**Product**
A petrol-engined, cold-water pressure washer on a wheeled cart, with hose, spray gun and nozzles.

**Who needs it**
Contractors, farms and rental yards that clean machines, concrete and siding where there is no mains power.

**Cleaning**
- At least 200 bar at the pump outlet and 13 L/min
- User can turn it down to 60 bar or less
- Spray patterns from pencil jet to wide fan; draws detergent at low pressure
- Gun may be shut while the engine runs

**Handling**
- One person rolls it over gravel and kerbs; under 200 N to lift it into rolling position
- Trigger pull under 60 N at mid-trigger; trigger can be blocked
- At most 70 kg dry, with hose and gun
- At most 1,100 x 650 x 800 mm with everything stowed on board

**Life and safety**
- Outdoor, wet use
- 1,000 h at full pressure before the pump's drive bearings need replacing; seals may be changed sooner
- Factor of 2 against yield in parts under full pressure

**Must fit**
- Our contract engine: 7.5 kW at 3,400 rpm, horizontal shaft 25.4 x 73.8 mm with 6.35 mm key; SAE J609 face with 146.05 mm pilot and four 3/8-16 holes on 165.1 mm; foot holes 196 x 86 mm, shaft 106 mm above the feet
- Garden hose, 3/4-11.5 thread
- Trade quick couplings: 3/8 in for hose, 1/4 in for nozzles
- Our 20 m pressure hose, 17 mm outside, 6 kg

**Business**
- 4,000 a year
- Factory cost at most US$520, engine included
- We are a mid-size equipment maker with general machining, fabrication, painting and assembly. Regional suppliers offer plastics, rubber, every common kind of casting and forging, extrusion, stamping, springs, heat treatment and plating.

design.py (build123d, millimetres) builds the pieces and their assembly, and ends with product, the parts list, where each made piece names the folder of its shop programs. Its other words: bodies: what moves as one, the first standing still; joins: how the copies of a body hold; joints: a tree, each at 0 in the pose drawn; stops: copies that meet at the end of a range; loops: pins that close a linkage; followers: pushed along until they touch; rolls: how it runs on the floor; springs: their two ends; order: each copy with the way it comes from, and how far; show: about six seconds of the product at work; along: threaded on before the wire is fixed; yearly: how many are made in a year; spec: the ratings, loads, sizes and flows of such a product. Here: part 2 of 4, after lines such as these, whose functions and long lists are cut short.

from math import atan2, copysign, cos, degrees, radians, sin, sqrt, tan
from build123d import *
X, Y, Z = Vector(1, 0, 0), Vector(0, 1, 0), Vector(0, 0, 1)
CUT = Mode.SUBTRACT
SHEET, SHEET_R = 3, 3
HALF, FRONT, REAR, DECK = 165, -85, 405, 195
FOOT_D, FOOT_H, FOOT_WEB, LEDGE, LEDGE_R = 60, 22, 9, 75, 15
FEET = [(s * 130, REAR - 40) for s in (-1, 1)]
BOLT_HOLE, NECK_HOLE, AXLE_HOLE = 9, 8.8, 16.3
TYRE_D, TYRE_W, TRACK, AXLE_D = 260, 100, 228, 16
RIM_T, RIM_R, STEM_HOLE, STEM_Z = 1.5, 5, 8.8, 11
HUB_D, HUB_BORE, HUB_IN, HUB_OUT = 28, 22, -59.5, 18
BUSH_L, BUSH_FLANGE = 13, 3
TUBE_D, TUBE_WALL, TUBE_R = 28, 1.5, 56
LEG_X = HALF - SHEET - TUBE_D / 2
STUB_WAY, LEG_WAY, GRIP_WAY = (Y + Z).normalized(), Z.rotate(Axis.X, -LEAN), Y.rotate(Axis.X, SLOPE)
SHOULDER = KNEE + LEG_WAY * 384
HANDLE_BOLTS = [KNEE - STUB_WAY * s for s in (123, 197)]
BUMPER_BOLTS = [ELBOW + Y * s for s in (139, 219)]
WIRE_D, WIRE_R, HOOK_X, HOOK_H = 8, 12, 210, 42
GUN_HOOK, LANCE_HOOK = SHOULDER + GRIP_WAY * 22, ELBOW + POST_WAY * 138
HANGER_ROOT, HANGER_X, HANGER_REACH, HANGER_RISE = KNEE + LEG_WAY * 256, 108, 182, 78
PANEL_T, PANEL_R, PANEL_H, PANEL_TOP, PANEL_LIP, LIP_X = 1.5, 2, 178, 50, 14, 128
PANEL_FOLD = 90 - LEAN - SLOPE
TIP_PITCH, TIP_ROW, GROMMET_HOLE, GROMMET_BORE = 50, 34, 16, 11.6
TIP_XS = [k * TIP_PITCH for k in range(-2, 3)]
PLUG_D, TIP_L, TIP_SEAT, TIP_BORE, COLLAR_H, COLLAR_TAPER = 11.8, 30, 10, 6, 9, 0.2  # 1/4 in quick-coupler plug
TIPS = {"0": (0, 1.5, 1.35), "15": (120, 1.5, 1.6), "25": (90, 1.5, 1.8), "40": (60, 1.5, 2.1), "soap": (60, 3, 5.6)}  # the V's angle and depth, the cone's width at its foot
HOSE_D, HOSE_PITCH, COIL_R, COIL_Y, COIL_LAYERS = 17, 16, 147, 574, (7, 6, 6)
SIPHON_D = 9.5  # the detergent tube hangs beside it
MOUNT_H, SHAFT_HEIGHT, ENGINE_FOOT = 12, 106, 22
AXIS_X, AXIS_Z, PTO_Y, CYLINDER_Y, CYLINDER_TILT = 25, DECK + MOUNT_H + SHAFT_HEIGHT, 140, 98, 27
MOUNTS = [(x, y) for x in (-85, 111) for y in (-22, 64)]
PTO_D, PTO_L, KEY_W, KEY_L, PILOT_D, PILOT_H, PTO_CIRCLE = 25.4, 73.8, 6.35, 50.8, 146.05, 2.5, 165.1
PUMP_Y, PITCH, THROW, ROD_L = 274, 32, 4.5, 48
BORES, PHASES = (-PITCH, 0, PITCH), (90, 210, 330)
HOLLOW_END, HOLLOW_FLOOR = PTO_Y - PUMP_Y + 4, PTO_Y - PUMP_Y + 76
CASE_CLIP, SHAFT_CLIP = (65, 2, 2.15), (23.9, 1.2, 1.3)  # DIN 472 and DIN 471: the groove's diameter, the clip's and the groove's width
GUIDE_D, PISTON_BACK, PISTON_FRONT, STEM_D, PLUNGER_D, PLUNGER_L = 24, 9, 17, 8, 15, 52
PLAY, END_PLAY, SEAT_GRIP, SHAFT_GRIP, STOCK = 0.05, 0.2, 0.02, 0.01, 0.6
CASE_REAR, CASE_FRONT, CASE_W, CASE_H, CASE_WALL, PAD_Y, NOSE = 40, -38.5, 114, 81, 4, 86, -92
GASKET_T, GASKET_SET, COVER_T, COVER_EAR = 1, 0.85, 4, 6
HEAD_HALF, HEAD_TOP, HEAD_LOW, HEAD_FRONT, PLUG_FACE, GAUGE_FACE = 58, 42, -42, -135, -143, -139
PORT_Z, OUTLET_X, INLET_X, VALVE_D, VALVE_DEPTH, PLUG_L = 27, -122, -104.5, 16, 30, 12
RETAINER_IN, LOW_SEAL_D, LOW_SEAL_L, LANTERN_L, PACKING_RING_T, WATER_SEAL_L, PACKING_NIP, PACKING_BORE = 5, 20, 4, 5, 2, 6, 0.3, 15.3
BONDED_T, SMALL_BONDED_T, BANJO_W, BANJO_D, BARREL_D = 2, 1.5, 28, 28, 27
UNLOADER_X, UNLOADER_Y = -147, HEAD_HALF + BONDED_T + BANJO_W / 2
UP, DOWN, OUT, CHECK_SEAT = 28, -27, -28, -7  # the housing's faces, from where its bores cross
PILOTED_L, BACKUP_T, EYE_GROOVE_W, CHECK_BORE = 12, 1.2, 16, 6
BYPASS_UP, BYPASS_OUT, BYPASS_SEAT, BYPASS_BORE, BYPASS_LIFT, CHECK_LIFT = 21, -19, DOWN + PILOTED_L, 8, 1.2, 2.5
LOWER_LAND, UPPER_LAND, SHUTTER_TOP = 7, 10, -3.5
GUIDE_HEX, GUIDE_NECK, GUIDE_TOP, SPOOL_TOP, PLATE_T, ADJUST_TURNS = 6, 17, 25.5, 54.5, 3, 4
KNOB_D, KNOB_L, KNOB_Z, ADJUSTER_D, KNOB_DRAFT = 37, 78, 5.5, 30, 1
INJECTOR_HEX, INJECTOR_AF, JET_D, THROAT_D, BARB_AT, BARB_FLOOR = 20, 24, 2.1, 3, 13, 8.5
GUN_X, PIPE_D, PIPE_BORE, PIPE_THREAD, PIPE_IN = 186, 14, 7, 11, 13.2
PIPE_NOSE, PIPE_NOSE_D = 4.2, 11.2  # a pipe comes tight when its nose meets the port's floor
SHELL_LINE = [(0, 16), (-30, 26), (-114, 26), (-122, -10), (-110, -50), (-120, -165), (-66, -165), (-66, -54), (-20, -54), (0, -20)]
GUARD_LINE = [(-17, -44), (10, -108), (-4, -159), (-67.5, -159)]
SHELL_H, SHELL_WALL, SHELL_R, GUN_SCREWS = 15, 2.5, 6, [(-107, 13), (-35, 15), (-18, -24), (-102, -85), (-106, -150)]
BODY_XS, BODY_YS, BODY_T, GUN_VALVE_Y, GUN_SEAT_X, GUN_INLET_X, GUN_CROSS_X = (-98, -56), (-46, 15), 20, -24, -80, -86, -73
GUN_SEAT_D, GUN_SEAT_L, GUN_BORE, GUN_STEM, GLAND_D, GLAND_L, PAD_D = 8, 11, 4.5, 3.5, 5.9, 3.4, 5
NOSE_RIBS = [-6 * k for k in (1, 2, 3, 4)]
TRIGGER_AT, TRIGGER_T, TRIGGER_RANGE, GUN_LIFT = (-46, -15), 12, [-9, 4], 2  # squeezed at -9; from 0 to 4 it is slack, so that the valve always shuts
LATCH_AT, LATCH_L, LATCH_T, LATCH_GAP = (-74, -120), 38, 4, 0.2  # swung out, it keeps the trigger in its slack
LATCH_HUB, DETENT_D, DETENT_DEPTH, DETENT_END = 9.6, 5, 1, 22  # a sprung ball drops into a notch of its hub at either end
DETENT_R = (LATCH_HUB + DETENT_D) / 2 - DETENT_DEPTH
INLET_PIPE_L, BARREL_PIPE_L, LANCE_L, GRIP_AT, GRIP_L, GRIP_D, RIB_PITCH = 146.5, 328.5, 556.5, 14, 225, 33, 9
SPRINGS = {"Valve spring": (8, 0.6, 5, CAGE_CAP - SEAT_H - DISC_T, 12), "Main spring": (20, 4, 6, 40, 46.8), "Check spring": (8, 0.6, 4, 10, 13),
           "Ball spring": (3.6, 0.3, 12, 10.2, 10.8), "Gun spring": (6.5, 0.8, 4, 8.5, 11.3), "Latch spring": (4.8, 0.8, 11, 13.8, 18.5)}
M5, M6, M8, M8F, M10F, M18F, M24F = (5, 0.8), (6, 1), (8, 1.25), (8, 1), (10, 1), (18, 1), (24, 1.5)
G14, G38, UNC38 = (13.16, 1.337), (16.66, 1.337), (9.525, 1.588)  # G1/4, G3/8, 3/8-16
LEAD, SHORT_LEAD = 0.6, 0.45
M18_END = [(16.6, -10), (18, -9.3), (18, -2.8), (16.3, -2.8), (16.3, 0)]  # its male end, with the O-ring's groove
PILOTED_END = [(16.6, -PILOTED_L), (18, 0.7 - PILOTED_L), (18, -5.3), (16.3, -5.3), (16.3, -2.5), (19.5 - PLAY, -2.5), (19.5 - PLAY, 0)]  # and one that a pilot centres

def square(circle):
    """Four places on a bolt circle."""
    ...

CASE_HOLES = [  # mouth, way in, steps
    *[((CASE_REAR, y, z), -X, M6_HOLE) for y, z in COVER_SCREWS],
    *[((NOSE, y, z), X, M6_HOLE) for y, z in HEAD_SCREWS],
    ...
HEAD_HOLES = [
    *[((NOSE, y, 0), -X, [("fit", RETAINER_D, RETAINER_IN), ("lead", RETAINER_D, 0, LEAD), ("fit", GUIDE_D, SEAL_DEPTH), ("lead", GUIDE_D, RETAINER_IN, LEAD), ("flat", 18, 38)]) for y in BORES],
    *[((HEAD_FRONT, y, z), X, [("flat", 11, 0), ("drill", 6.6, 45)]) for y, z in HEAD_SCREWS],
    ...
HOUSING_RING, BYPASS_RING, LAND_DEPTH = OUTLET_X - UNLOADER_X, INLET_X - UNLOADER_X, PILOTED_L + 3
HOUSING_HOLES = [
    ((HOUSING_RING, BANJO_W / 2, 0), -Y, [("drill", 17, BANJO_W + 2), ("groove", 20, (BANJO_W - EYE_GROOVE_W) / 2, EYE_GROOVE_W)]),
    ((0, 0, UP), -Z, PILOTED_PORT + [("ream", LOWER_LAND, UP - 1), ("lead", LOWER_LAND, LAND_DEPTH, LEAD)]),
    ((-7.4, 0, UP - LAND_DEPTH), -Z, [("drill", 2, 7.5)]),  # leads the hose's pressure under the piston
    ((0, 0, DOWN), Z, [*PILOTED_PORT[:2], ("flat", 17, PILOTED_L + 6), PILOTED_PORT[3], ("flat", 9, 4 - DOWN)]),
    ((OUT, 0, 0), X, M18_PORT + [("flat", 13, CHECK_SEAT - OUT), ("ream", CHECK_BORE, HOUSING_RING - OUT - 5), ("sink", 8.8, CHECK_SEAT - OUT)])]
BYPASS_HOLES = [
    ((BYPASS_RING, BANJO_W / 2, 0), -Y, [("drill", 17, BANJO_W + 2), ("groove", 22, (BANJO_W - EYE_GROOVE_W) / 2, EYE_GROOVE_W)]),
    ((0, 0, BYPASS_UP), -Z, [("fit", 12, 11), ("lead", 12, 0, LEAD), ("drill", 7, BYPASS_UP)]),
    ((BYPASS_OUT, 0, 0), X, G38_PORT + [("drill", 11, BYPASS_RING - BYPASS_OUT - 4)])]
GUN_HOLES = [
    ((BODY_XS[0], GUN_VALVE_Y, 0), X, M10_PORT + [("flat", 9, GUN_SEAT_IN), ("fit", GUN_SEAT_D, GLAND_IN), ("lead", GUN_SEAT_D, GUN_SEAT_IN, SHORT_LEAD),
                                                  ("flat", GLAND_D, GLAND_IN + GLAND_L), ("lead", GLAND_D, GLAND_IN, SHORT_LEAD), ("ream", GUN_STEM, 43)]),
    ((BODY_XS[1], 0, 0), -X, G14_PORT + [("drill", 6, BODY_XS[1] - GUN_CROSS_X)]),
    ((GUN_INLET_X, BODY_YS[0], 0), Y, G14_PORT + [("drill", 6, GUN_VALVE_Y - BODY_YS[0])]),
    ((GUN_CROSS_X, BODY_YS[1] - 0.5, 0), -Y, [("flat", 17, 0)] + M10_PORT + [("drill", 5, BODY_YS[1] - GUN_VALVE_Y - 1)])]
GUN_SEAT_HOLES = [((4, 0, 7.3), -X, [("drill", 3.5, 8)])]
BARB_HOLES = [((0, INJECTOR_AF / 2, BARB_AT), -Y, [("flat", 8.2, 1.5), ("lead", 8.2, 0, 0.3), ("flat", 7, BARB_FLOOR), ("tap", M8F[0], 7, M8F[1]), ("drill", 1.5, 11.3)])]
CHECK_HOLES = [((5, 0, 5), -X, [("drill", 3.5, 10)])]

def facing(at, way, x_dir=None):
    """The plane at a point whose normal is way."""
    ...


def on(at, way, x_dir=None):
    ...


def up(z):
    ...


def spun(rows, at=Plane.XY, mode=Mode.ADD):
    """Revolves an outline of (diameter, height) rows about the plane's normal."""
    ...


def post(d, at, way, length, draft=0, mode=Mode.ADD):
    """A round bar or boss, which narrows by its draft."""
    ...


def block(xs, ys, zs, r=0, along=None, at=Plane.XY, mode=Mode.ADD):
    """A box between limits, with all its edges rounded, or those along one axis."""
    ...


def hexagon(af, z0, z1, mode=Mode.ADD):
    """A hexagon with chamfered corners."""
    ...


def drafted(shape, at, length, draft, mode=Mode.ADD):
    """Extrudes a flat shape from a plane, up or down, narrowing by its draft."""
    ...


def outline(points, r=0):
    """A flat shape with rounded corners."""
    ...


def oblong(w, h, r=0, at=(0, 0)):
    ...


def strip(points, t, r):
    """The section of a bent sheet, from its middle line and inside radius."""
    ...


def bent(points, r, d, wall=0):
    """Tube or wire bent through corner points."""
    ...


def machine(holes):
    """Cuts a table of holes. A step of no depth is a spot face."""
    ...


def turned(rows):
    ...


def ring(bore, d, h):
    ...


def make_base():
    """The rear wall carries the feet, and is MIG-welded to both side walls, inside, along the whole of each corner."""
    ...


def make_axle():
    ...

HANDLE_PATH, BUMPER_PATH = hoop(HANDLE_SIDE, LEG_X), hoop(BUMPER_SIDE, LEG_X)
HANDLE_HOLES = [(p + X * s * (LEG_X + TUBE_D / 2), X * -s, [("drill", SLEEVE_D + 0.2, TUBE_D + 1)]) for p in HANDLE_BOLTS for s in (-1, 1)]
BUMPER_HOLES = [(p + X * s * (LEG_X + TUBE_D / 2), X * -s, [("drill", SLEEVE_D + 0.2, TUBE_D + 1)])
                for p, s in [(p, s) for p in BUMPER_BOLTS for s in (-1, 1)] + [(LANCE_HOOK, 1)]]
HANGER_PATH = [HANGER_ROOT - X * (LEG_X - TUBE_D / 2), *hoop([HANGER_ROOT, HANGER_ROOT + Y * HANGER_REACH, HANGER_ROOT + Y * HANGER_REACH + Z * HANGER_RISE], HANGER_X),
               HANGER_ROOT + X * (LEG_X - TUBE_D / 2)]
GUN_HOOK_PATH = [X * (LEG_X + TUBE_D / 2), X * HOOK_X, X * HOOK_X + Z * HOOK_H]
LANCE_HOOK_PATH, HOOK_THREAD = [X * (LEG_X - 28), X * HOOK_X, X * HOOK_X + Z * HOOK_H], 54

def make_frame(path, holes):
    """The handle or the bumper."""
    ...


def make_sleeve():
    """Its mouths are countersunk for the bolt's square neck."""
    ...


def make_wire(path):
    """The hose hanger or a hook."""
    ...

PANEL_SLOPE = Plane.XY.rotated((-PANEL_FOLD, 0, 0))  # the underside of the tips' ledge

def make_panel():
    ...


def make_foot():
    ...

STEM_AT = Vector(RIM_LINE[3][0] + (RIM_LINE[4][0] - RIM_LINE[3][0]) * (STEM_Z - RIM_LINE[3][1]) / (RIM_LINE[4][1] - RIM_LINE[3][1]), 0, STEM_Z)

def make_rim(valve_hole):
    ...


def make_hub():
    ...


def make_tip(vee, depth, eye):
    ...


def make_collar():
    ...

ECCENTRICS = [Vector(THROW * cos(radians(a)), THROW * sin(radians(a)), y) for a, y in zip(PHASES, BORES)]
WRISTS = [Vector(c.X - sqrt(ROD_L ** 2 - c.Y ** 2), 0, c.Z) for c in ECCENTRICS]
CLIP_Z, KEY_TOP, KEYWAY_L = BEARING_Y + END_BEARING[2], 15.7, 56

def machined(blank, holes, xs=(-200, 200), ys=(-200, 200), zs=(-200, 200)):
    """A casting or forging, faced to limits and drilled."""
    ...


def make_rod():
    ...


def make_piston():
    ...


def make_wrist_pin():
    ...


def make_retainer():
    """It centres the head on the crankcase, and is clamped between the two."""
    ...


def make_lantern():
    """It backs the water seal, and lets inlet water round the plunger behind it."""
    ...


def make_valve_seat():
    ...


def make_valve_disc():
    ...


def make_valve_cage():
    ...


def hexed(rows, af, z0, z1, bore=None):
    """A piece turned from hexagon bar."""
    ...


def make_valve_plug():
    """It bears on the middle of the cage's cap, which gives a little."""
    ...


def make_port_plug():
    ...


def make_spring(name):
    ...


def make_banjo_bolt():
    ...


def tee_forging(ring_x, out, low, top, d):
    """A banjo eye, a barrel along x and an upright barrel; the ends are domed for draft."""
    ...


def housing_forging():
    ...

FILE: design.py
def bypass_forging():
    return tee_forging(BYPASS_RING, BYPASS_OUT, 0, BYPASS_UP, 20)


def make_housing():
    return machined(housing_forging(), HOUSING_HOLES, (OUT, 99), (-BANJO_W / 2, BANJO_W / 2), (DOWN, UP))

def make_bypass():
    return machined(bypass_forging(), BYPASS_HOLES, (BYPASS_OUT, 99), (-BANJO_W / 2, BANJO_W / 2), (-99, BYPASS_UP))


SEAT_HEX, SEAT_TAIL, TAIL_GROOVE, SEAT_MOUTH = 5, 15.5, 11.5, -7
SPOOL_GROOVES, SPOOL_STOP = (7.5, 22), UP - PILOTED_L - BYPASS_LIFT  # each groove has room for a back-up ring, on the side away from the hose's pressure
STUD_L, STUD_RELIEF, SHUTTER_TAP, SHUTTER_HOLE = 6.5, 1.3, 7.5, 9


def make_bypass_seat():
    tail = [(11.9, 0), (11.9, TAIL_GROOVE - 1.1), (9.6, TAIL_GROOVE - 1.1), (9.6, TAIL_GROOVE + 1.1), (11.9, TAIL_GROOVE + 1.1), (11.9, SEAT_TAIL - 0.5), (10.9, SEAT_TAIL)]
    return hexed([(0, -PILOTED_L), *PILOTED_END, *tail, (0, SEAT_TAIL)], 22, 0, SEAT_HEX, [(0, -30), (BYPASS_BORE, -30), (BYPASS_BORE, SEAT_MOUTH), (6, SEAT_MOUTH), (6, 30), (0, 30)])


def make_shutter(stock=0):
    """Its seat is wider than the piston's lower land, so the pump's pressure holds it shut. Once it lifts, the pressure trapped in the hose keeps it open."""
    z, top = BYPASS_SEAT, SHUTTER_TOP
    hole = [(0, top), (M5[0], top), (M5[0], top - SHUTTER_TAP), (4.2, top - SHUTTER_TAP), (4.2, top - SHUTTER_HOLE), (0, top - SHUTTER_HOLE - 2.1 / tan(radians(70)))]
    return hexed([(0, z - 1), (BYPASS_BORE - 2 + stock, z - 1), (BYPASS_BORE + 1.2 + stock, z + 0.6), (7, z + 1), (7, top), (0, top)], 10, z + 0.6, z + 3.5, hole)


def make_spool():
    """The unloader's piston: the step between its lands feels the hose's pressure."""
    a, b, (za, zb), stop, z = LOWER_LAND - PLAY, UPPER_LAND - PLAY, SPOOL_GROOVES, SPOOL_STOP, SHUTTER_TOP
    return turned([(0, z - STUD_L), (4, z - STUD_L), (M5[0], z - STUD_L + 0.5), (M5[0], z - STUD_RELIEF), (4, z - STUD_RELIEF), (4, z), (a, z), (a, z + 1), (5, z + 1), (5, 2), (a, 3.5),
                   (a, za - 1.1 - BACKUP_T), (4.6, za - 1.1 - BACKUP_T), (4.6, za + 1.1), (a, za + 1.1), (a, stop - 1.2), (13, stop - 1.2), (13, stop), (b, stop),
                   (b, zb - 1.1), (7.6, zb - 1.1), (7.6, zb + 1.1 + BACKUP_T), (b, zb + 1.1 + BACKUP_T), (b, SPOOL_TOP - 0.5), (b - 1, SPOOL_TOP), (0, SPOOL_TOP)])


def make_spring_guide():
    bore = [(0, -PILOTED_L), (UPPER_LAND + 2 * LEAD, -PILOTED_L), (UPPER_LAND, LEAD / tan(radians(30)) - PILOTED_L), (UPPER_LAND, 40), (0, 40)]
    return hexed([(0, -PILOTED_L), *PILOTED_END, (21.8, 0), (21.8, GUIDE_NECK), (24, GUIDE_NECK), (24, GUIDE_TOP - 1), (22, GUIDE_TOP), (0, GUIDE_TOP)], 27, 0, GUIDE_HEX, bore)


def make_spring_plate():
    return turned([(0, 0), (21, 0), (22, 0.5), (22, PLATE_T), (11.5, PLATE_T), (11.5, PLATE_T + 2.5), (10.5, PLATE_T + 3), (0, PLATE_T + 3)])


ADJUSTER_Z = UP + GUIDE_HEX
SETTING_Z = SPOOL_TOP + 2 * PLATE_T + SPRINGS["Main spring"][3]  # the setting screw's tip: with the adjuster right down, it is set to 255 bar and locked
ADJUSTER_DEPTH, ADJUSTER_TOP = SETTING_Z + 2 - ADJUSTER_Z, SETTING_Z + 7.5 - ADJUSTER_Z
ADJUSTER_THREAD, KNURL_L, STOP_PIN_D = 22, 14, 3
KNURL_END = ADJUSTER_D - 2 * KNURL_L * tan(radians(KNOB_DRAFT))
ADJUSTER_HOLES = [((ADJUSTER_D / 2, 0, GUIDE_NECK - GUIDE_HEX - ADJUST_TURNS * M24F[1] - STOP_PIN_D / 2), -X, [("drill", STOP_PIN_D, 6)])]  # for the pin that ends its travel


def make_adjuster():
    top = ADJUSTER_TOP
    with BuildPart() as adjuster:
        spun([(M24F[0], 0), (ADJUSTER_D - 1, 0), (ADJUSTER_D, 0.5), (ADJUSTER_D, KNOB_Z), (KNURL_END, KNOB_Z + KNURL_L), (26.5, KNOB_Z + KNURL_L + 6), (26.5, top - 1), (24.5, top), (M6[0], top),
              (M6[0], ADJUSTER_DEPTH), (22.5, ADJUSTER_DEPTH), (22.5, ADJUSTER_THREAD), (M24F[0], ADJUSTER_THREAD)])
        machine(ADJUSTER_HOLES)
    return adjuster.part


def make_knob():
    bore = ADJUSTER_D - 0.08
    with BuildPart() as knob:
        post(KNOB_D, (0, 0, 0), Z, KNOB_L, KNOB_DRAFT)
        fillet(knob.edges().sort_by(Axis.Z)[-1], 2)
        for k in range(10):
            flute = (X * (KNOB_D / 2 + 2)).rotate(Axis.Z, 36 * k)
            post(7, flute + Z * 5, Z, KNOB_L, -KNOB_DRAFT, CUT)
        post(bore, (0, 0, 0), Z, KNOB_L - 3, KNOB_DRAFT, CUT)
    return knob.part


CHECK_L = 18
INJECTOR_END, INJECTOR_FLOOR = INJECTOR_HEX + 11, CHECK_L + SPRINGS["Check spring"][3] + OUT - CHECK_SEAT


def make_injector():
    venturi = [(0, -10), (9, -10), (9, INJECTOR_FLOOR), (JET_D, INJECTOR_FLOOR), (JET_D, BARB_AT - 2), (THROAT_D, BARB_AT - 2), (THROAT_D, INJECTOR_HEX), (7, INJECTOR_HEX), (7, 40), (0, 40)]
    with BuildPart() as injector:
        add(hexed([(0, -10), *M18_END, (16.3, 1), (14.6, 1), (14.6, INJECTOR_HEX + 2.5), (G38[0], INJECTOR_HEX + 2.5), (G38[0], INJECTOR_END - 1), (14.6, INJECTOR_END), (0, INJECTOR_END)],
                  INJECTOR_AF, 0, INJECTOR_HEX, venturi))
        machine(BARB_HOLES)
    return injector.part


def make_check_plunger():
    stop, lip = CHECK_SEAT - OUT - 10 - CHECK_LIFT, CHECK_BORE - PLAY
    with BuildPart() as plunger:
        nose = [(0, -2.4), (lip - 0.6, -2.4), (lip, -2.1), (lip, -1.6), (4.6, -1.6), (4.6, 0)]  # its O-ring (90 Shore A) lies on the seat's cone; the lip backs it, and the shoulder limits the squeeze
        spun([*nose, (10, 0), (10, 1.5), (7.5, 1.5), (7.5, stop - 1.2), (11, stop - 1.2), (11, stop), (9 - 2 * PLAY, stop), (9 - 2 * PLAY, CHECK_L), (0, CHECK_L)])
        machine([((0, 0, CHECK_L), -Z, [("drill", 5, CHECK_L - 3)]), *CHECK_HOLES])
    return plunger.part


BALL_D, BALL_SEAT, BALL_LIFT, BARB_L, BARB_EYE = 4, 4.9, 1.5, 5.5, 1.5  # the ball seals on an O-ring, and the eye's edge limits the squeeze
BALL_Z = BALL_SEAT - sqrt(BALL_D ** 2 - BARB_EYE ** 2) / 2


def make_barb():
    barbs = [row for z in (8, 12, 16) for row in ((6, z), (7.5, z), (6, z + 3))]
    return hexed([(0, -BARB_L), (6.8, -BARB_L), (8, 0.6 - BARB_L), (8, -1.5), (6.6, -1.5), (6.6, 0), (6, 1), *barbs, (0, 19)], 10, 0, 6,
                 [(0, -BARB_L), (4.5, -BARB_L), (4.5, BALL_SEAT), (BARB_EYE, BALL_SEAT), (BARB_EYE, BALL_SEAT + 2), (2.5, BALL_SEAT + 2), (2.5, 19), (0, 19)])


# Gun
def make_pipe(length):
    """Seamless tube with a G1/4 thread at each end."""
    end = [(PIPE_NOSE_D, 0), (PIPE_NOSE_D, PIPE_NOSE), (G14[0], PIPE_NOSE + 1), (G14[0], PIPE_NOSE + PIPE_THREAD + 2), (PIPE_D, PIPE_NOSE + PIPE_THREAD + 2.5)]
    return turned([(PIPE_BORE, 0), *end, *[(d, length - z) for d, z in reversed(end)], (PIPE_BORE, length)])

def make_grip():
    ribs = [(d, k * RIB_PITCH + z) for k in range(GRIP_L // RIB_PITCH) for d, z in ((22, 2), (GRIP_D, 2.6), (GRIP_D, 6.4), (22, 7))]
    return turned([(PIPE_D, 0), (22, 0.3), *ribs, (22, GRIP_L - 0.3), (PIPE_D, GRIP_L)])

def make_gun_body():
    with BuildPart() as body:
        block(BODY_XS, BODY_YS, (-BODY_T / 2, BODY_T / 2))
        machine(GUN_HOLES)
    return body.part


POPPET_TIP, POPPET_STEM, POPPET_HEAD, POPPET_NECK, POPPET_D, SEAT_GROOVE = 28, 9.5, -3, 2.4, 6.5, 2.4
PAD_AT = (GUN_SEAT_X + POPPET_TIP + PAD_D / 2 - TRIGGER_AT[0], GUN_VALVE_Y - TRIGGER_AT[1])  # a hardened pin in the trigger pushes the poppet


def make_gun_seat():
    """Its far end shuts the stem's O-ring into the body."""
    d, g, waist, end = GUN_SEAT_D - PLAY, SEAT_GROOVE, GUN_SEAT_L - 1.2, GUN_SEAT_L
    with BuildPart() as seat:
        spun([(GUN_BORE, 0), (d, 0), (d, g - 0.75), (6.4, g - 0.75), (6.4, g + 0.75), (d, g + 0.75), (d, 4.6), (6.2, 4.6), (6.2, waist), (d, waist), (d, end),
              (GUN_STEM + 0.3, end), (GUN_STEM + 0.3, waist), (GUN_BORE, waist)])
        machine(GUN_SEAT_HOLES)
    return seat.part


def make_poppet(stock=0):
    d, tail = GUN_STEM - 0.03 + stock, POPPET_HEAD - SPRINGS["Gun spring"][3] + GUN_LIFT
    cone = [(size, (GUN_BORE - size + stock) / 2) for size in (POPPET_D, POPPET_NECK)]
    return turned([(0, tail), (4.4, tail), (4.4, POPPET_HEAD), (POPPET_D, POPPET_HEAD), *cone, (POPPET_NECK, POPPET_STEM), (d, POPPET_STEM), (d, POPPET_TIP - 0.8), (d - 0.8, POPPET_TIP), (0, POPPET_TIP)])


def make_trigger():
    back = PAD_AT[0] - PAD_D / 2 + 1
    shape = outline([(back, 6), (5.5, 6), (15, -36), (15, -90), (21, -122), (7, -122), (3, -90), (3, -36), (back, -16)], 4)
    with BuildPart() as trigger:
        drafted(shape, up(0), TRIGGER_T / 2, 1)
        pocket = outline([(1.5, -4.8), (5.4, -4.8), (12.4, -37), (12.4, -90), (17.6, -119), (9.4, -119), (5.6, -90), (5.6, -35), (-1.5, -17), (1.5, -13)], 1.5)
        drafted(pocket, up(TRIGGER_T / 2), 1.5 - TRIGGER_T / 2, 2, CUT)
        post(4.2, (0, 0, 0), Z, TRIGGER_T, mode=CUT)
        post(PAD_D - 0.08, (*PAD_AT, 0), Z, TRIGGER_T, mode=CUT)
        mirror(about=Plane.XY)
    return trigger.part


def make_latch():
    heel = GUN_INLET_X + PIPE_D / 2 - LATCH_AT[0]
    with BuildPart() as latch:
        drafted(outline([(-3.5, 0), (3.5, 0), (3.5, 20), (13.5, 32.5), (3.5, 31), (3.5, LATCH_L), (heel - 0.05, LATCH_L)], 1), up(0), LATCH_T / 2, 1)
        drafted(outline([(8.6, 29), (15, 32), (15, 35), (8.6, 32)], 0.8), up(0), 6, 1)  # a hooked finger pad, outside the handle
        post(LATCH_HUB, (0, 0, 0), Z, LATCH_T / 2, 1)
        for d, at in ((3.2, (0, 0, 0)), (DETENT_D, -Y * DETENT_R), (DETENT_D, X * DETENT_R)):
            post(d, at, Z, LATCH_T, mode=CUT)
        mirror(about=Plane.XY)
    return latch.part


def shell_body(inset):
    """Half of the gun's outside, or with an inset the room in it."""
    with BuildPart(mode=Mode.PRIVATE) as body:
        with BuildSketch(mode=Mode.PRIVATE) as shape:
            add(outline(SHELL_LINE, 9))
            if inset:
                offset(amount=-inset)
        drafted(shape.sketch, up(0), SHELL_H - inset, 2)
        fillet(body.faces().sort_by(Axis.Z)[-1].edges(), SHELL_R - inset)
    return body.part


TRIGGER_SLOT = (-49.3, -28)  # its ends stop the trigger


def shell_openings():
    """Slots for the trigger and the latch, and half holes for the pipes."""
    with BuildPart(mode=Mode.PRIVATE) as openings:
        low, (x, y) = SHELL_LINE[7][1], LATCH_AT
        for x0, x1, y0, y1, h in ((*TRIGGER_SLOT, low - 2, low + 4, TRIGGER_T / 2 + 0.4), (x + 3, x + 10, y - 3.5, y + LATCH_L + 2, LATCH_T / 2 + 0.4)):
            drafted(outline([(x0, y0), (x1, y0), (x1, y1), (x0, y1)]), up(0), h, 3)
        post(PIPE_D, (2, 0, 0), -X, 7)
        post(PIPE_D, (GUN_INLET_X, SHELL_LINE[5][1] - 2, 0), Y, 7)
    return openings.part


def detent_ribs(floor):
    """Three ribs cradle the latch's ball and spring, and a fourth seats the spring."""
    x, y = LATCH_AT
    with BuildPart(mode=Mode.PRIVATE) as ribs:
        for below, t in ((DETENT_R + DETENT_DEPTH / 2, 2.8), (12.5, 2), (17.5, 2), (DETENT_END + 1, 2.4)):
            drafted(oblong(11.4, t, at=(x + 1, y - below)), up(floor), -floor, 1)
        post(DETENT_D + 0.2, (x, y, 0), -Y, DETENT_END - 1, mode=CUT)
        add(shell_body(SHELL_WALL / 2), mode=Mode.INTERSECT)
    return ribs.part


def make_shell(screw_heads):
    """The left shell takes the screws' heads; the right one is mirrored, with pilot holes."""
    floor = SHELL_H - SHELL_WALL + 0.5
    with BuildPart() as shell:
        add(shell_body(0))
        drafted(strip(GUARD_LINE, 4, 12), up(0), 8, 2)
        for x in NOSE_RIBS:
            drafted(oblong(3, 4, at=(x, SHELL_LINE[0][1] - x / 3)), up(0), SHELL_H - SHELL_R, 2)
        add(shell_body(SHELL_WALL), mode=CUT)
        add(detent_ribs(floor))
        add(shell_openings(), mode=CUT)
        for x, y in GUN_SCREWS:
            post(8, (x, y, floor), -Z, floor, 1)
            if screw_heads:
                post(3.8, (x, y, 0), Z, SHELL_H, 0.5, CUT)
            else:
                post(2.9, (x, y, 0), Z, floor - 0.5, 0.5, CUT)
        for (x, y), pin, face in ((TRIGGER_AT, 4, TRIGGER_T / 2 + 0.3), (LATCH_AT, 3, LATCH_T / 2 + LATCH_GAP)):
            post(pin + 4, (x, y, floor), -Z, floor - face, 1)
            post(pin + 0.1, (x, y, 0), Z, 12.2, mode=CUT)
        for y in (-38, -10, 6):
            drafted(oblong(34, 2, at=(sum(BODY_XS) / 2, y)), up(floor), BODY_T / 2 - floor, 2)  # ribs that grip the valve
        for x in (BODY_XS[0] - SHELL_WALL / 2, BODY_XS[1] + SHELL_WALL / 2):
            for y, length in ((-41, 8), (-1, 24)):
                drafted(oblong(SHELL_WALL, length, at=(x, y)), up(floor), 7.5 - floor, 1)  # and that take the trigger's thrust
        if not screw_heads:
            mirror(about=Plane.XY, mode=Mode.REPLACE)
    return shell.part


# The bought engine, about its crank axis
CYLINDER = Plane((0, CYLINDER_Y, 0), Y, (-X).rotate(Axis.Y, CYLINDER_TILT))  # z along the bore, y downward
AIR_XS, TANK_XS, TANK_YS, TANK_ZS, TANK_SEAM = (-197, -72), (-43, 125), (-82, 116), (175, 295), 239
SHROUD_YS, CAP_AT = (-112, -42), (41, 17)
ENGINE_MOUNTS = [(x - AXIS_X, y) for x, y in MOUNTS]


def make_engine_block():
    foot = ENGINE_FOOT - SHAFT_HEIGHT
    (x0, y0), (x1, y1) = ENGINE_MOUNTS[0], ENGINE_MOUNTS[-1]
    with BuildPart() as engine:
        block((x0 - 15, x1 + 15), (y0 - 18, y1 + 18), (-SHAFT_HEIGHT, foot), 3, Axis.Z)
        block((x0 + 16, x1 - 16), (SHROUD_YS[1], PTO_Y - 12), (foot - 12, 92), 28, Axis.Y)
        block((-78, 78), (PTO_Y - 13, PTO_Y), (-78, 78), 14, Axis.Y)
        post(PILOT_D - PLAY, (0, PTO_Y, 0), Y, PILOT_H)
        block((x0 - 2, x0 + 20), (y0 + 26, y1 - 22), (-62, -14), 4)  # governor bracket
        post(7, (x0 + 6, y0 + 26, -52), Y, 4, mode=CUT)
        block((-42, 42), (-42, 42), (60, 196), 20, Axis.Z, CYLINDER)
        for k in range(10):
            block((-56, 52), (-54, 54), (102 + 9 * k, 105 + 9 * k), 12, Axis.Z, CYLINDER)
        block((-50, 50), (-56, 56), (192, 202), 14, Axis.Z, CYLINDER)
        drafted(oblong(88, 98, 20), CYLINDER.offset(202), 36, 12)  # rocker cover
        fillet(engine.faces().sort_by(Axis(CYLINDER.origin, CYLINDER.z_dir))[-1].edges(), 7)
        drafted(oblong(50, 54, 6), CYLINDER.offset(238), 1.5, 30)
        for x, y in ((-40, -47), (40, -47), (-40, 47), (40, 47)):
            post(11, CYLINDER.from_local_coords((x, y, 202)), CYLINDER.z_dir, 6)
        post(44, CYLINDER.from_local_coords((0, 0, 170)), Y, 58)  # exhaust port
        block((-20, 100), (-40, 100), (90, TANK_ZS[0]), 8, Axis.Z)  # tank bracket
        for at, way in (((x0 - 15, 22, foot - 11), -X), ((x0 + 24, y0 - 18, foot - 11), -Y)):  # drain plugs
            post(16, at, way, 3)
            block((-5, 5), (-5, 5), (3, 11), 1, Axis.Z, facing(at, way))
        filler = facing((x0 + 20, PTO_Y - 30, -58), (-X + Z * 0.5).normalized(), Y)  # oil filler, with its cap
        spun([(0, 0), (26, 0), (26, 26), (30, 26), (30, 31), (0, 31)], filler)
        block((-3, 3), (-12, 12), (30, 42), 2, at=filler)
        spun([(0, 0), (20, 0), (20, 165), (30, 168), (30, 188), (0, 190)], Plane((66, PTO_Y - 7, 82)))  # dipstick tube
        for x, y in ENGINE_MOUNTS:
            post(BOLT_HOLE, (x, y, foot), -Z, ENGINE_FOOT, mode=CUT)
        for x, z in square(PTO_CIRCLE):
            post(UNC38[0], (x, PTO_Y, z), -Y, 22, mode=CUT)
        post(PTO_D + 0.05, (0, PTO_Y + 3, 0), -Y, 63, mode=CUT)
        spun([(0, 0), (36, 0), (36, 10), (0, 10)], facing((0, PTO_Y - 30, 0), -Y), CUT)
    return engine.part


KEY_Z, KEY_FLOOR, KEY_WAY = HOLLOW_END + 3, KEY_TOP - 0.1 - KEY_W, X


def make_engine_shaft():
    face = PTO_Y - PUMP_Y
    with BuildPart() as shaft:
        d = PTO_D - 0.03
        spun([(0, face - 55), (d, face - 55), (d, face - 39.9), (35, face - 39.9), (35, face - 30.1), (d, face - 30.1), (d, face + PTO_L - 1), (d - 2, face + PTO_L), (0, face + PTO_L)])
        block((KEY_FLOOR, 20), (-KEY_W / 2, KEY_W / 2), (KEY_Z, KEY_Z + KEY_L), mode=CUT)
    return shaft.part


def make_key():
    with BuildPart() as key:
        block((KEY_FLOOR, KEY_FLOOR + KEY_W), (-KEY_W / 2, KEY_W / 2), (KEY_Z, KEY_Z + KEY_L))
    return key.part


def make_engine_shroud():
    """Blower housing, control panel and recoil starter."""
    face = facing((0, SHROUD_YS[0], 0), -Y)
    with BuildPart() as shroud:
        with BuildSketch(face):
            Circle(106)
            add(outline([(-190, 34), (-190, -8), (-60, -84), (60, 0), (84, 60), (84, 128), (-70, 128), (-70, 34)], 8))
            add(outline([(AIR_XS[0], 34), (-70, 34), (-70, 130), (AIR_XS[0], 130)]), mode=CUT)
        extrude(amount=SHROUD_YS[0] - SHROUD_YS[1])
        block((-70, 112), (TANK_YS[0], SHROUD_YS[1]), (100, TANK_ZS[0] - 2), 5, Axis.Z)
        with BuildSketch(Plane.XZ.offset(-TANK_YS[0])):
            with Locations((50, 146)):
                SlotOverall(122, 32)
        extrude(amount=-2, mode=CUT)
        block((30, 74), (TANK_YS[0] - 6, TANK_YS[0] + 2), (133, 139), 1)  # rocker switch
        block((44, 62), (TANK_YS[0] - 12, TANK_YS[0] + 2), (137, 144), 1)
        for x, z, d in ((0, 140, 11), (14, 146, 7), (92, 142, 9), (-14, 163, 9)):
            post(d, (x, TANK_YS[0] + 2, z), -Y, 6)
        spun([(0, 0), (200, 0), (200, 4), (186, 6), (176, 36), (140, 52), (78, 62), (72, 62), (70, 65), (0, 65)], face)
        with BuildSketch(face.offset(46)):
            with PolarLocations(55, 36):
                SlotOverall(28, 4)
        extrude(amount=20, mode=CUT)
        with BuildSketch(face.offset(10)):
            with PolarLocations(88, 48):
                Rectangle(18, 4.5)
        extrude(amount=40, mode=CUT)
        for x, y in square(188):
            post(12, face.from_local_coords((x, y, 0)), -Y, 11)
        post(13, (-112, SHROUD_YS[1], -36), Y, 6)
        grip = Plane((-88, SHROUD_YS[0] - 44, 16), X, -Y).rotated((0, -12, 0))
        block((-9, 9), (-36, 36), (-10, 12), 5, at=grip)  # starter grip
        block((0, 24), (-10, 10), (-24, 4), 3, at=grip)
    return shroud.part


def make_air_cleaner():
    x0, x1 = AIR_XS
    with BuildPart() as air:
        side = outline([(22, 55), (22, 247), (-34, 247), (-52, 214), (-52, 190), (-72, 190), (-72, 55)], 5)
        extrude(Plane.YZ.offset(x0 + 4) * side, x1 - x0 + 20, dir=X)
        fillet(air.faces().sort_by(Axis.X)[0].edges() + air.faces().sort_by(Axis.X)[-1].edges(), 4)
        block((x0 + 6, x1 + 2), (SHROUD_YS[0], -60), (34, 188), 11)
        with BuildSketch(Plane.XZ.offset(-SHROUD_YS[0])):  # the cover's crown
            with Locations(((x0 + x1) / 2 + 4, 100)):
                Circle(100)
            add(oblong(100, 26, at=((x0 + x1) / 2 + 4, 188)), mode=Mode.INTERSECT)
        extrude(amount=-40)
        with BuildSketch(Plane.XZ.offset(-SHROUD_YS[0])):
            with Locations(((x0 + x1) / 2 + 6, 116)):
                RectangleRounded(96, 104, 4)
        extrude(amount=-1, mode=CUT)
        post(14, ((x0 + x1) / 2 + 4, SHROUD_YS[0] + 4, 181), -Y, 8)  # cover screw
        block((x0 + 2, x0 + 10), (-20, 30), (157, 168), 3, Axis.X, mode=CUT)  # notch for the plug lead
        block((-150, -96), (-54, -48), (193, 205), mode=CUT)  # choke lever in its slot
        block((-142, -132), (-60, -46), (195, 203), 1)
        post(30, (-130, 20, 76), Y, CYLINDER_Y - 56 - 20)  # intake
        block((-95, 0), (SHROUD_YS[1], 30), (0, 93), mode=CUT)
        block((-70.5, 0), (-130, 30), (0, TANK_ZS[0] - 1), mode=CUT)
    return air.part


def make_tank():
    top, (x, y) = TANK_ZS[1], CAP_AT
    with BuildPart() as tank:
        block(TANK_XS, TANK_YS, (TANK_ZS[0], top), 20, Axis.Z)
        fillet(tank.faces().sort_by(Axis.Z)[-1].edges(), 16)
        block((TANK_XS[0] - 5, TANK_XS[1] + 5), (TANK_YS[0] - 5, TANK_YS[1] + 5), (TANK_SEAM - 4, TANK_SEAM + 4), 24, Axis.Z)
        block((x - 48, x + 48), (TANK_YS[0] - 60, y + 48), (top - 12, top + 1), 47, Axis.Z, mode=CUT)  # spill channel
        block((x - 48, x + 48), (-60, 60), (0, 40), at=Pos(0, TANK_YS[0] + 20, top - 22) * Rot(35, 0, 0), mode=CUT)
        block((TANK_XS[0] + 22, TANK_XS[1] - 22), (TANK_YS[0] - 1, TANK_YS[0] + 1), (188, 228), 3, Axis.Y, mode=CUT)
        block((TANK_XS[0] - 20, TANK_XS[0] + 3), (TANK_YS[0] + 30, 52), (TANK_SEAM + 4, top + 20), 8, Axis.X, mode=CUT)  # step in the flank
        spun([(0, -12), (68, -12), (68, 10), (52, 16), (46, 20), (0, 21)], Plane((x, y, top)))  # filler cap
        for k in range(8):
            post(14, Vector(x, y, top - 10) + (X * 32).rotate(Axis.Z, 45 * k), Z, 20, 6)
    return tank.part


def make_muffler():
    with BuildPart() as muffler:
        block((-175, -74), (76, 178), (170, 277), 13)
        block((-179, -70), (162, 167), (166, 281), 16, Axis.Y)
        block((-170, -100), (CYLINDER_Y + 58, 176), (70, 182), 8)
        side = facing((-175, 122, 224), X)
        with BuildSketch(side):
            for r, count in ((10, 8), (18, 14), (27, 18)):
                with PolarLocations(r, count):
                    Circle(1.6)
            with GridLocations(56, 66, 2, 2):
                Circle(2)
        extrude(amount=4, mode=CUT)
    return muffler.part


def make_plug_lead():
    with BuildPart() as lead:
        bent([Vector(-214, 44, 100), Vector(-204, 33, 134), Vector(-184, 30, 152)], 15, 16)
    return lead.part


# Other bought parts
def make_tyre():
    r, w = TYRE_D / 2, TYRE_W / 2
    with BuildPart() as tyre:
        with BuildSketch(Plane.XZ):
            with BuildLine():
                Polyline((62, 26), (49.2, 26), (49.8, 38.5), (61, 42.2))
                Spline((61, 42.2), (88, w), (112, w - 2), (r - 3, 38))
                ThreePointArc((r - 3, 38), (r - 0.8, 19), (r, 0))
                Line((r, 0), (r - 12, 0))
                Spline((r - 12, 0), (r - 16, 30), (88, w - 10), (62, 26))
            make_face()
            with Locations((r, 0), (r - 1, 20)):
                Rectangle(9, 4, mode=CUT)
            with Locations((103, w - 0.6), (107, w - 1.2)):
                Circle(1)
        revolve(axis=Axis.Z)
        for z0, h, depth, count, start in ((30, 25, 16, 64, 0), (3, 16, 3, 48, 3.75)):  # shoulder notches and tread blocks
            with BuildSketch(Plane.XY.offset(z0 + 9 * (depth > 5))):
                with PolarLocations(r, count, start):
                    Rectangle(2 * depth, 3)
            extrude(amount=h, mode=CUT)
        mirror(about=Plane.XY)
    return tyre.part


def make_bush():
    bore, d = AXLE_D + 0.1, HUB_BORE + 0.04
    return turned([(bore, BUSH_FLANGE), (HUB_D, BUSH_FLANGE), (HUB_D, 0), (d, 0), (d, 0.5 - BUSH_L), (d - 1, -BUSH_L), (bore, -BUSH_L)])


def make_tyre_valve():
    with BuildPart() as valve:
        bent([STEM_AT + X * 2, STEM_AT - X * 13, STEM_AT - X * 13 + Z * 24], 6, STEM_HOLE)
        post(10, STEM_AT - X * 13 + Z * 16, Z, 10)
    return valve.part


COIL_Z = HANGER_ROOT.Z - sqrt((COIL_R - (HOSE_D + WIRE_D) / 2) ** 2 - HANGER_X ** 2)


def make_hose():
    step = HOSE_PITCH * cos(radians(30))
    with BuildPart() as hose:
        with BuildSketch():
            with Locations([(COIL_R + layer * step, (k + layer % 2 / 2) * HOSE_PITCH) for layer, turns in enumerate(COIL_LAYERS) for k in range(turns)]):
                Circle(HOSE_D / 2)
            add(outline([(COIL_R, 0), (COIL_R + 2 * step, 0), (COIL_R + 2 * step, 5 * HOSE_PITCH), (COIL_R, 6 * HOSE_PITCH)]))
        revolve(axis=Axis.Y)
        for k, end in ((1, [(13, 70), (13, 92)]), (4, [(26, 70), (26, 98)])):  # ferrules, with the 3/8 in plug and socket
            spun([(0, 0), (16, 0), (16, 36), (21, 36), (21, 70), *end, (0, end[-1][1])], facing((COIL_R + 2 * step, k * HOSE_PITCH, 0), -Z))
    return hose.part


def make_siphon():
    r = COIL_R - (HOSE_D - SIPHON_D) / 2
    with BuildPart() as tube:
        with BuildSketch():
            with Locations([(r, k * (0.5 - SIPHON_D)) for k in range(3)]):
                Circle(SIPHON_D / 2)
        revolve(axis=Axis.Y)
        spun([(0, 0), (SIPHON_D - 0.5, 0), (SIPHON_D - 0.5, 60), (16, 62), (16, 86), (0, 86)], facing((r, 0.5 - SIPHON_D, 0), -Z))  # its end, with the strainer
    return tube.part


def make_split_ring(bore, d, t, gap):
    """A circlip or a back-up ring."""
    with BuildPart() as clip:
        add(ring(bore, d, t))
        block((0, d), (-gap / 2, gap / 2), (0, t), mode=CUT)
    return clip.part


def make_cap_screw(d, length, head):
    with BuildPart() as screw:
        spun([(0, -length), (d - 1.2, -length), (d, 0.6 - length), (d, 0), (head, 0), (head, 0.9 * d), (0.9 * head, d), (0, d)])
        with BuildSketch(Plane.XY.offset(d)):
            RegularPolygon(0.41 * d, 6, major_radius=False)
        extrude(amount=-0.55 * d, mode=CUT)
    return screw.part


def make_nut(h, flange=0):
    with BuildPart() as nut:
        hexagon(13, 0, h)
        if flange:
            spun([(0, 0), (flange, 0), (flange, 1.2), (12, 2.6), (0, 2.6)])
        post(M8[0], (0, 0, 0), Z, h, mode=CUT)
    return nut.part


def make_carriage_bolt():
    with BuildPart() as bolt:
        spun([(0, -45), (8, -45), (8, 0), (19, 0), (19, 1), (15, 3), (8, 4.4), (0, 4.8)])
        block((-4, 4), (-4, 4), (-3, 0))
    return bolt.part


def make_coupler(thread, af, d, length, plug):
    """A quick coupler: female pipe thread, sliding collar and socket."""
    hex_l = 0.38 * length
    collar = [(d - 5, hex_l + 3), (d, hex_l + 3), (d, hex_l + 8), (d - 2, hex_l + 9), (d - 2, length - 10), (d, length - 9), (d, length - 3), (d - 5, length - 3)]
    return hexed([(0, 1), (d - 5, 1), *collar, (d - 5, length), (0, length)], af, 0, hex_l,
                 [(0, 0), (thread[0], 0), (thread[0], PIPE_IN), (7, PIPE_IN), (7, length - 18), (plug, length - 18), (plug, length), (0, length)])

def make_relief_valve():
    with BuildPart() as valve:
        add(hexed([(0, -12), (G38[0], -12), (G38[0], 0), (22, 1), (22, 34), (16, 35), (16, 44), (0, 44)], 24, 0, 12))
        spun([(0, 0), (12, 0), (12, 24), (0, 24)], facing((0, 0, 22), Y))
    return valve.part


def make_thermal_valve():
    with BuildPart() as valve:
        add(hexed([(0, -12), (G38[0], -12), (G38[0], 0), (20, 1), (20, 12), (25, 13), (25, 24), (18, 25), (18, 38), (0, 38)], 24, 0, 9))
        spun([(0, 0), (9, 0), (9, 16), (12, 16), (12, 28), (0, 28)], facing((0, 0, 31), Y))
    return valve.part


def make_o_ring(bore, cord):
    return Torus((bore + cord) / 2, cord / 2)

def make_dowel(d, length):
    return turned([(0, 0), (0.8 * d, 0), (d, d / 10), (d, length - d / 10), (0.8 * d, length), (0, length)])


# Places
ENGINE, PUMP = Pos(AXIS_X, 0, AXIS_Z), Pos(AXIS_X, PUMP_Y, AXIS_Z)
CRANK = PUMP * on((0, 0, 0), Y)
WHEELS = [on((s * TRACK, 0, TYRE_D / 2), X * s, -Y) for s in (-1, 1)]
FLIP = Rot(180, 0, 0)
PANEL_OUT = LEG_WAY.rotate(Axis.X, 90)
PANEL = on(SHOULDER + (PANEL_OUT + LEG_WAY * tan(radians(PANEL_FOLD / 2))) * TUBE_D / 2, PANEL_OUT)
GROMMETS = [PANEL * PANEL_SLOPE.location * Pos(x, TIP_ROW) for x in TIP_XS]
TIP_PLACES = [place * up(PANEL_T + 2 + COLLAR_H + 2 - TIP_L) for place in GROMMETS]
CARRIAGE = [on(p + X * s * HALF, X * s) for p in HANDLE_BOLTS + BUMPER_BOLTS for s in (-1, 1)]
RODS = [CRANK * Pos(c) * Rot(0, 0, degrees(atan2(c.Y, c.X - w.X))) for c, w in zip(ECCENTRICS, WRISTS)]
PISTONS = [CRANK * on(w, -X, Z) for w in WRISTS]
SEALS = [PUMP * on((NOSE, y, 0), -X) for y in BORES]
VALVES = [PUMP * on((PLUG_FACE + VALVE_DEPTH, y, -PORT_Z), -X) for y in BORES] + [PUMP * Pos(OUTLET_X, y, HEAD_TOP - VALVE_DEPTH) for y in BORES]
FLANGE, CAP, COVER = CRANK * up(-PAD_Y) * FLIP, CRANK * up(PAD_Y), PUMP * on((CASE_REAR + GASKET_SET, 0, 0), X)
UNLOADER, BYPASS = PUMP * Pos(UNLOADER_X, UNLOADER_Y, PORT_Z), PUMP * Pos(UNLOADER_X, UNLOADER_Y, -PORT_Z)
BANJOS = [PUMP * on((x, HEAD_HALF, z), Y) for x, z in ((OUTLET_X, PORT_Z), (INLET_X, -PORT_Z))]
INJECTOR, CHECK = UNLOADER * on((OUT, 0, 0), -X, -Y), UNLOADER * on((CHECK_SEAT, 0, 0), -X, -Y)
BARB, SEAT, GUIDE = INJECTOR * on((0, INJECTOR_AF / 2, BARB_AT), Y), UNLOADER * up(DOWN) * FLIP, UNLOADER * up(UP)
GUN_WAY = (LANCE_HOOK - GUN_HOOK).normalized().rotate(Axis.X, -degrees((19 - PIPE_D) / 2 / (LANCE_HOOK - GUN_HOOK).length))  # the tip coupler lies in the lance hook
GUN = on(GUN_HOOK + X * GUN_X, -X, GUN_WAY) * Pos(-WIRE_D / 2, (WIRE_D + PIPE_D) / 2)
BARREL = GUN * on((BODY_XS[1] - PIPE_IN, 0, 0), X)
INLET_PIPE = GUN * on((GUN_INLET_X, BODY_YS[0] + PIPE_IN, 0), -Y)
COUPLING = BARREL * up(BARREL_PIPE_L - PIPE_IN)
LANCE = COUPLING * up(50 - PIPE_IN)
POPPET = GUN * on((GUN_SEAT_X, GUN_VALVE_Y, 0), X)
PORT_PLUGS = [frame * on(at, -way) for frame, (at, way, _) in ((PUMP, HEAD_HOLES[-2]), (PUMP, HEAD_HOLES[-1]), (PUMP, CASE_HOLES[-4]), (GUN, GUN_HOLES[0]), (GUN, GUN_HOLES[-1]))]
HOOK_NUTS = [on(LANCE_HOOK + X * (LEG_X + s * TUBE_D / 2), X * s) for s in (-1, 1)]
SLEEVES = [place * up(-SHEET - TUBE_D) for place in CARRIAGE] + [HOOK_NUTS[0] * up(-TUBE_D)]
DETENT, PACKING = GUN * on((LATCH_AT[0], LATCH_AT[1] - DETENT_R, 0), Y), RETAINER_IN + LANTERN_L
LATCH_SPRING = DETENT * up(DETENT_R - DETENT_END)
COLOURS = dict(zip(TIPS, ("red", "yellow", "green", "white", "black")))

if __name__ == "__main__":
    tyre, tyre_valve, outer_rim, inner_rim, hub, bush = make_tyre(), make_tyre_valve(), make_rim(True), make_rim(False), make_hub(), make_bush()
    foot, collar, rod, piston, wrist_pin, retainer = make_foot(), make_collar(), make_rod(), make_piston(), make_wrist_pin(), make_retainer()
    seat, disc, cage, valve_plug, port_plug, banjo = make_valve_seat(), make_valve_disc(), make_valve_cage(), make_valve_plug(), make_port_plug(), make_banjo_bolt()
    carriage_bolt, flange_nut, nut, thin_nut = make_carriage_bolt(), make_nut(9.4, 17.9), make_nut(6.8), make_nut(4)
    case_screw, pad_screw, head_screw, engine_screw = *[make_cap_screw(6, length, 10) for length in (16, 25, 55)], make_cap_screw(UNC38[0], 25.4, 14.3)
    crush_sleeve, foot_bolt = make_sleeve(), hexed([(0, -25), (8, -25), (8, 0), (0, 0)], 13, 0, 5.3)
    gun_screw = turned([(0, -25), (0.7, -25), (3.5, -22.2), (3.5, 0), (6.7, 0), (6.7, 1.6), (4.3, 2.9), (0, 2.9)])
    push_nut = turned([(AXLE_D - 0.1, 0), (30, 0), (30, 1.5), (21, 3), (20, 11), (17, 13), (0, 13), (0, 11), (AXLE_D + 1, 11), (AXLE_D + 1, 2), (AXLE_D - 0.1, 2)])
    mount = turned([(0, -14), (8, -14), (8, 0), (30, 0), (30, MOUNT_H), (8, MOUNT_H), (8, MOUNT_H + 35), (0, MOUNT_H + 35)])
    grommet = turned([(GROMMET_BORE, -1), (13, -2), (18, -2), (19.5, 0), (GROMMET_HOLE, 0), (GROMMET_HOLE, PANEL_T), (21, PANEL_T), (21, PANEL_T + 2), (13, PANEL_T + 2), (GROMMET_BORE, PANEL_T + 1)])
    hook_cap = turned([(7.8, -24), (10, -24), (10, 0), (7, 2), (0, 2.5), (0, 0), (7.8, 0)])
    dipstick = turned([(0, -50), (3, -50), (3, -9), (G38[0], -9), (G38[0], 0), (21, 0), (21, 11), (18, 13), (0, 13)])
    swivel = hexed([(0, -12), (G38[0], -12), (G38[0], 0), (22, 0), (22, 9), (0, 9)], 30, 8, 26, [(0, -12), (11, -12), (11, 13), (27, 13), (27, 26), (0, 26)])  # 3/4-11.5 NH garden hose thread
    coupling = hexed([(0, 1), (22, 1), (22, 22), (32, 24), (32, 48), (28, 50), (0, 50)], 22, 0, 12, [(0, 0), (G14[0], 0), (G14[0], PIPE_IN), (7, PIPE_IN), (7, 50 - PIPE_IN), (G14[0], 50 - PIPE_IN), (G14[0], 50), (0, 50)])
    gun_plug = hexed([(0, 1), (14, 1), (14, 22), (11, 23), (11, 26), (14, 27), (14, 35), (12, 36), (0, 36)], 19, 0, 15, [(0, 0), (G14[0], 0), (G14[0], PIPE_IN), (7, PIPE_IN), (7, 36), (0, 36)])
    sleeve, bonded, small_bonded = ring(STEM_D + PLAY, PLUNGER_D, PLUNGER_L), ring(17.3, 23.8, BONDED_T), ring(10.7, 16, SMALL_BONDED_T)
    port_ring, seat_ring, stem_ring, valve_spring = make_o_ring(16, 2), make_o_ring(12.5, 2), make_o_ring(5.5, 1.5), make_spring("Valve spring")
    lantern, spring_plate, case_clip = make_lantern(), make_spring_plate(), make_split_ring(55, *CASE_CLIP[:2], 13)
    setting_screw = turned([(0, 0), (0, -12), (4.8, -12), (6, -11.4), (6, 0)])
    assembly = Compound(children=[
        Location() * make_base(),  # Base-1
        on((0, 0, TYRE_D / 2), X) * make_axle(),  # Axle-1
        Location() * make_frame(HANDLE_PATH, HANDLE_HOLES),  # Handle-1
        Location() * make_frame(BUMPER_PATH, BUMPER_HOLES),  # Bumper-1
        PANEL * make_panel(),  # Panel-1
        Location() * make_wire(HANGER_PATH),  # Hose hanger-1
        Pos(GUN_HOOK) * make_wire(GUN_HOOK_PATH),  # Gun hook-1
        Pos(LANCE_HOOK) * make_wire(LANCE_HOOK_PATH),  # Lance hook-1
        *[Pos(p + X * HOOK_X + Z * HOOK_H) * hook_cap for p in (GUN_HOOK, LANCE_HOOK)],  # Hook cap
        *[place * nut for place in HOOK_NUTS],  # Hook nut
        *[place * crush_sleeve for place in SLEEVES],  # Crush sleeve
        *[place * carriage_bolt for place in CARRIAGE],  # Carriage bolt
        *[place * up(-SHEET - TUBE_D) * FLIP * flange_nut for place in CARRIAGE],  # Flange nut
        *[Pos(x, y, FOOT_H + SHEET) * flange_nut for x, y in FEET],  # Flange nut
        *[Pos(x, y, DECK - SHEET) * FLIP * flange_nut for x, y in MOUNTS],  # Flange nut
        *[Pos(x, y, DECK + MOUNT_H + ENGINE_FOOT) * flange_nut for x, y in MOUNTS],  # Flange nut
        *[Pos(x, y, DECK) * mount for x, y in MOUNTS],  # Engine mount
        *[Pos(x, y) * foot for x, y in FEET],  # Foot
        *[Pos(x, y, FOOT_H - FOOT_WEB - 1.6) * ring(8.4, 16, 1.6) for x, y in FEET],  # Foot washer
        *[Pos(x, y, FOOT_H - FOOT_WEB - 1.6) * FLIP * foot_bolt for x, y in FEET],  # Foot bolt
        *[place * hub for place in WHEELS],  # Hub
        *[place * outer_rim for place in WHEELS],  # Outer rim
        *[place * FLIP * inner_rim for place in WHEELS],  # Inner rim
        *[place * end * bush for place in WHEELS for end in (up(HUB_OUT), up(HUB_IN) * FLIP)],  # Hub bush
        *[place * tyre for place in WHEELS],  # Tyre
        *[place * tyre_valve for place in WHEELS],  # Tyre valve
        *[place * up(HUB_OUT + BUSH_FLANGE + 0.3) * push_nut for place in WHEELS],  # Push nut
        *[place * grommet for place in GROMMETS],  # Grommet
        TIP_PLACES[0] * make_tip(*TIPS["0"]),  # Tip 0-1
        TIP_PLACES[1] * make_tip(*TIPS["15"]),  # Tip 15-1
        TIP_PLACES[2] * make_tip(*TIPS["25"]),  # Tip 25-1
        TIP_PLACES[3] * make_tip(*TIPS["40"]),  # Tip 40-1
        TIP_PLACES[4] * make_tip(*TIPS["soap"]),  # Tip soap-1
        TIP_PLACES[0] * up(TIP_L - COLLAR_H) * collar,  # Collar 0-1
        TIP_PLACES[1] * up(TIP_L - COLLAR_H) * collar,  # Collar 15-1
        TIP_PLACES[2] * up(TIP_L - COLLAR_H) * collar,  # Collar 25-1
        TIP_PLACES[3] * up(TIP_L - COLLAR_H) * collar,  # Collar 40-1
        TIP_PLACES[4] * up(TIP_L - COLLAR_H) * collar,  # Collar soap-1
        Pos(0, COIL_Y, COIL_Z) * make_hose(),  # Pressure hose-1
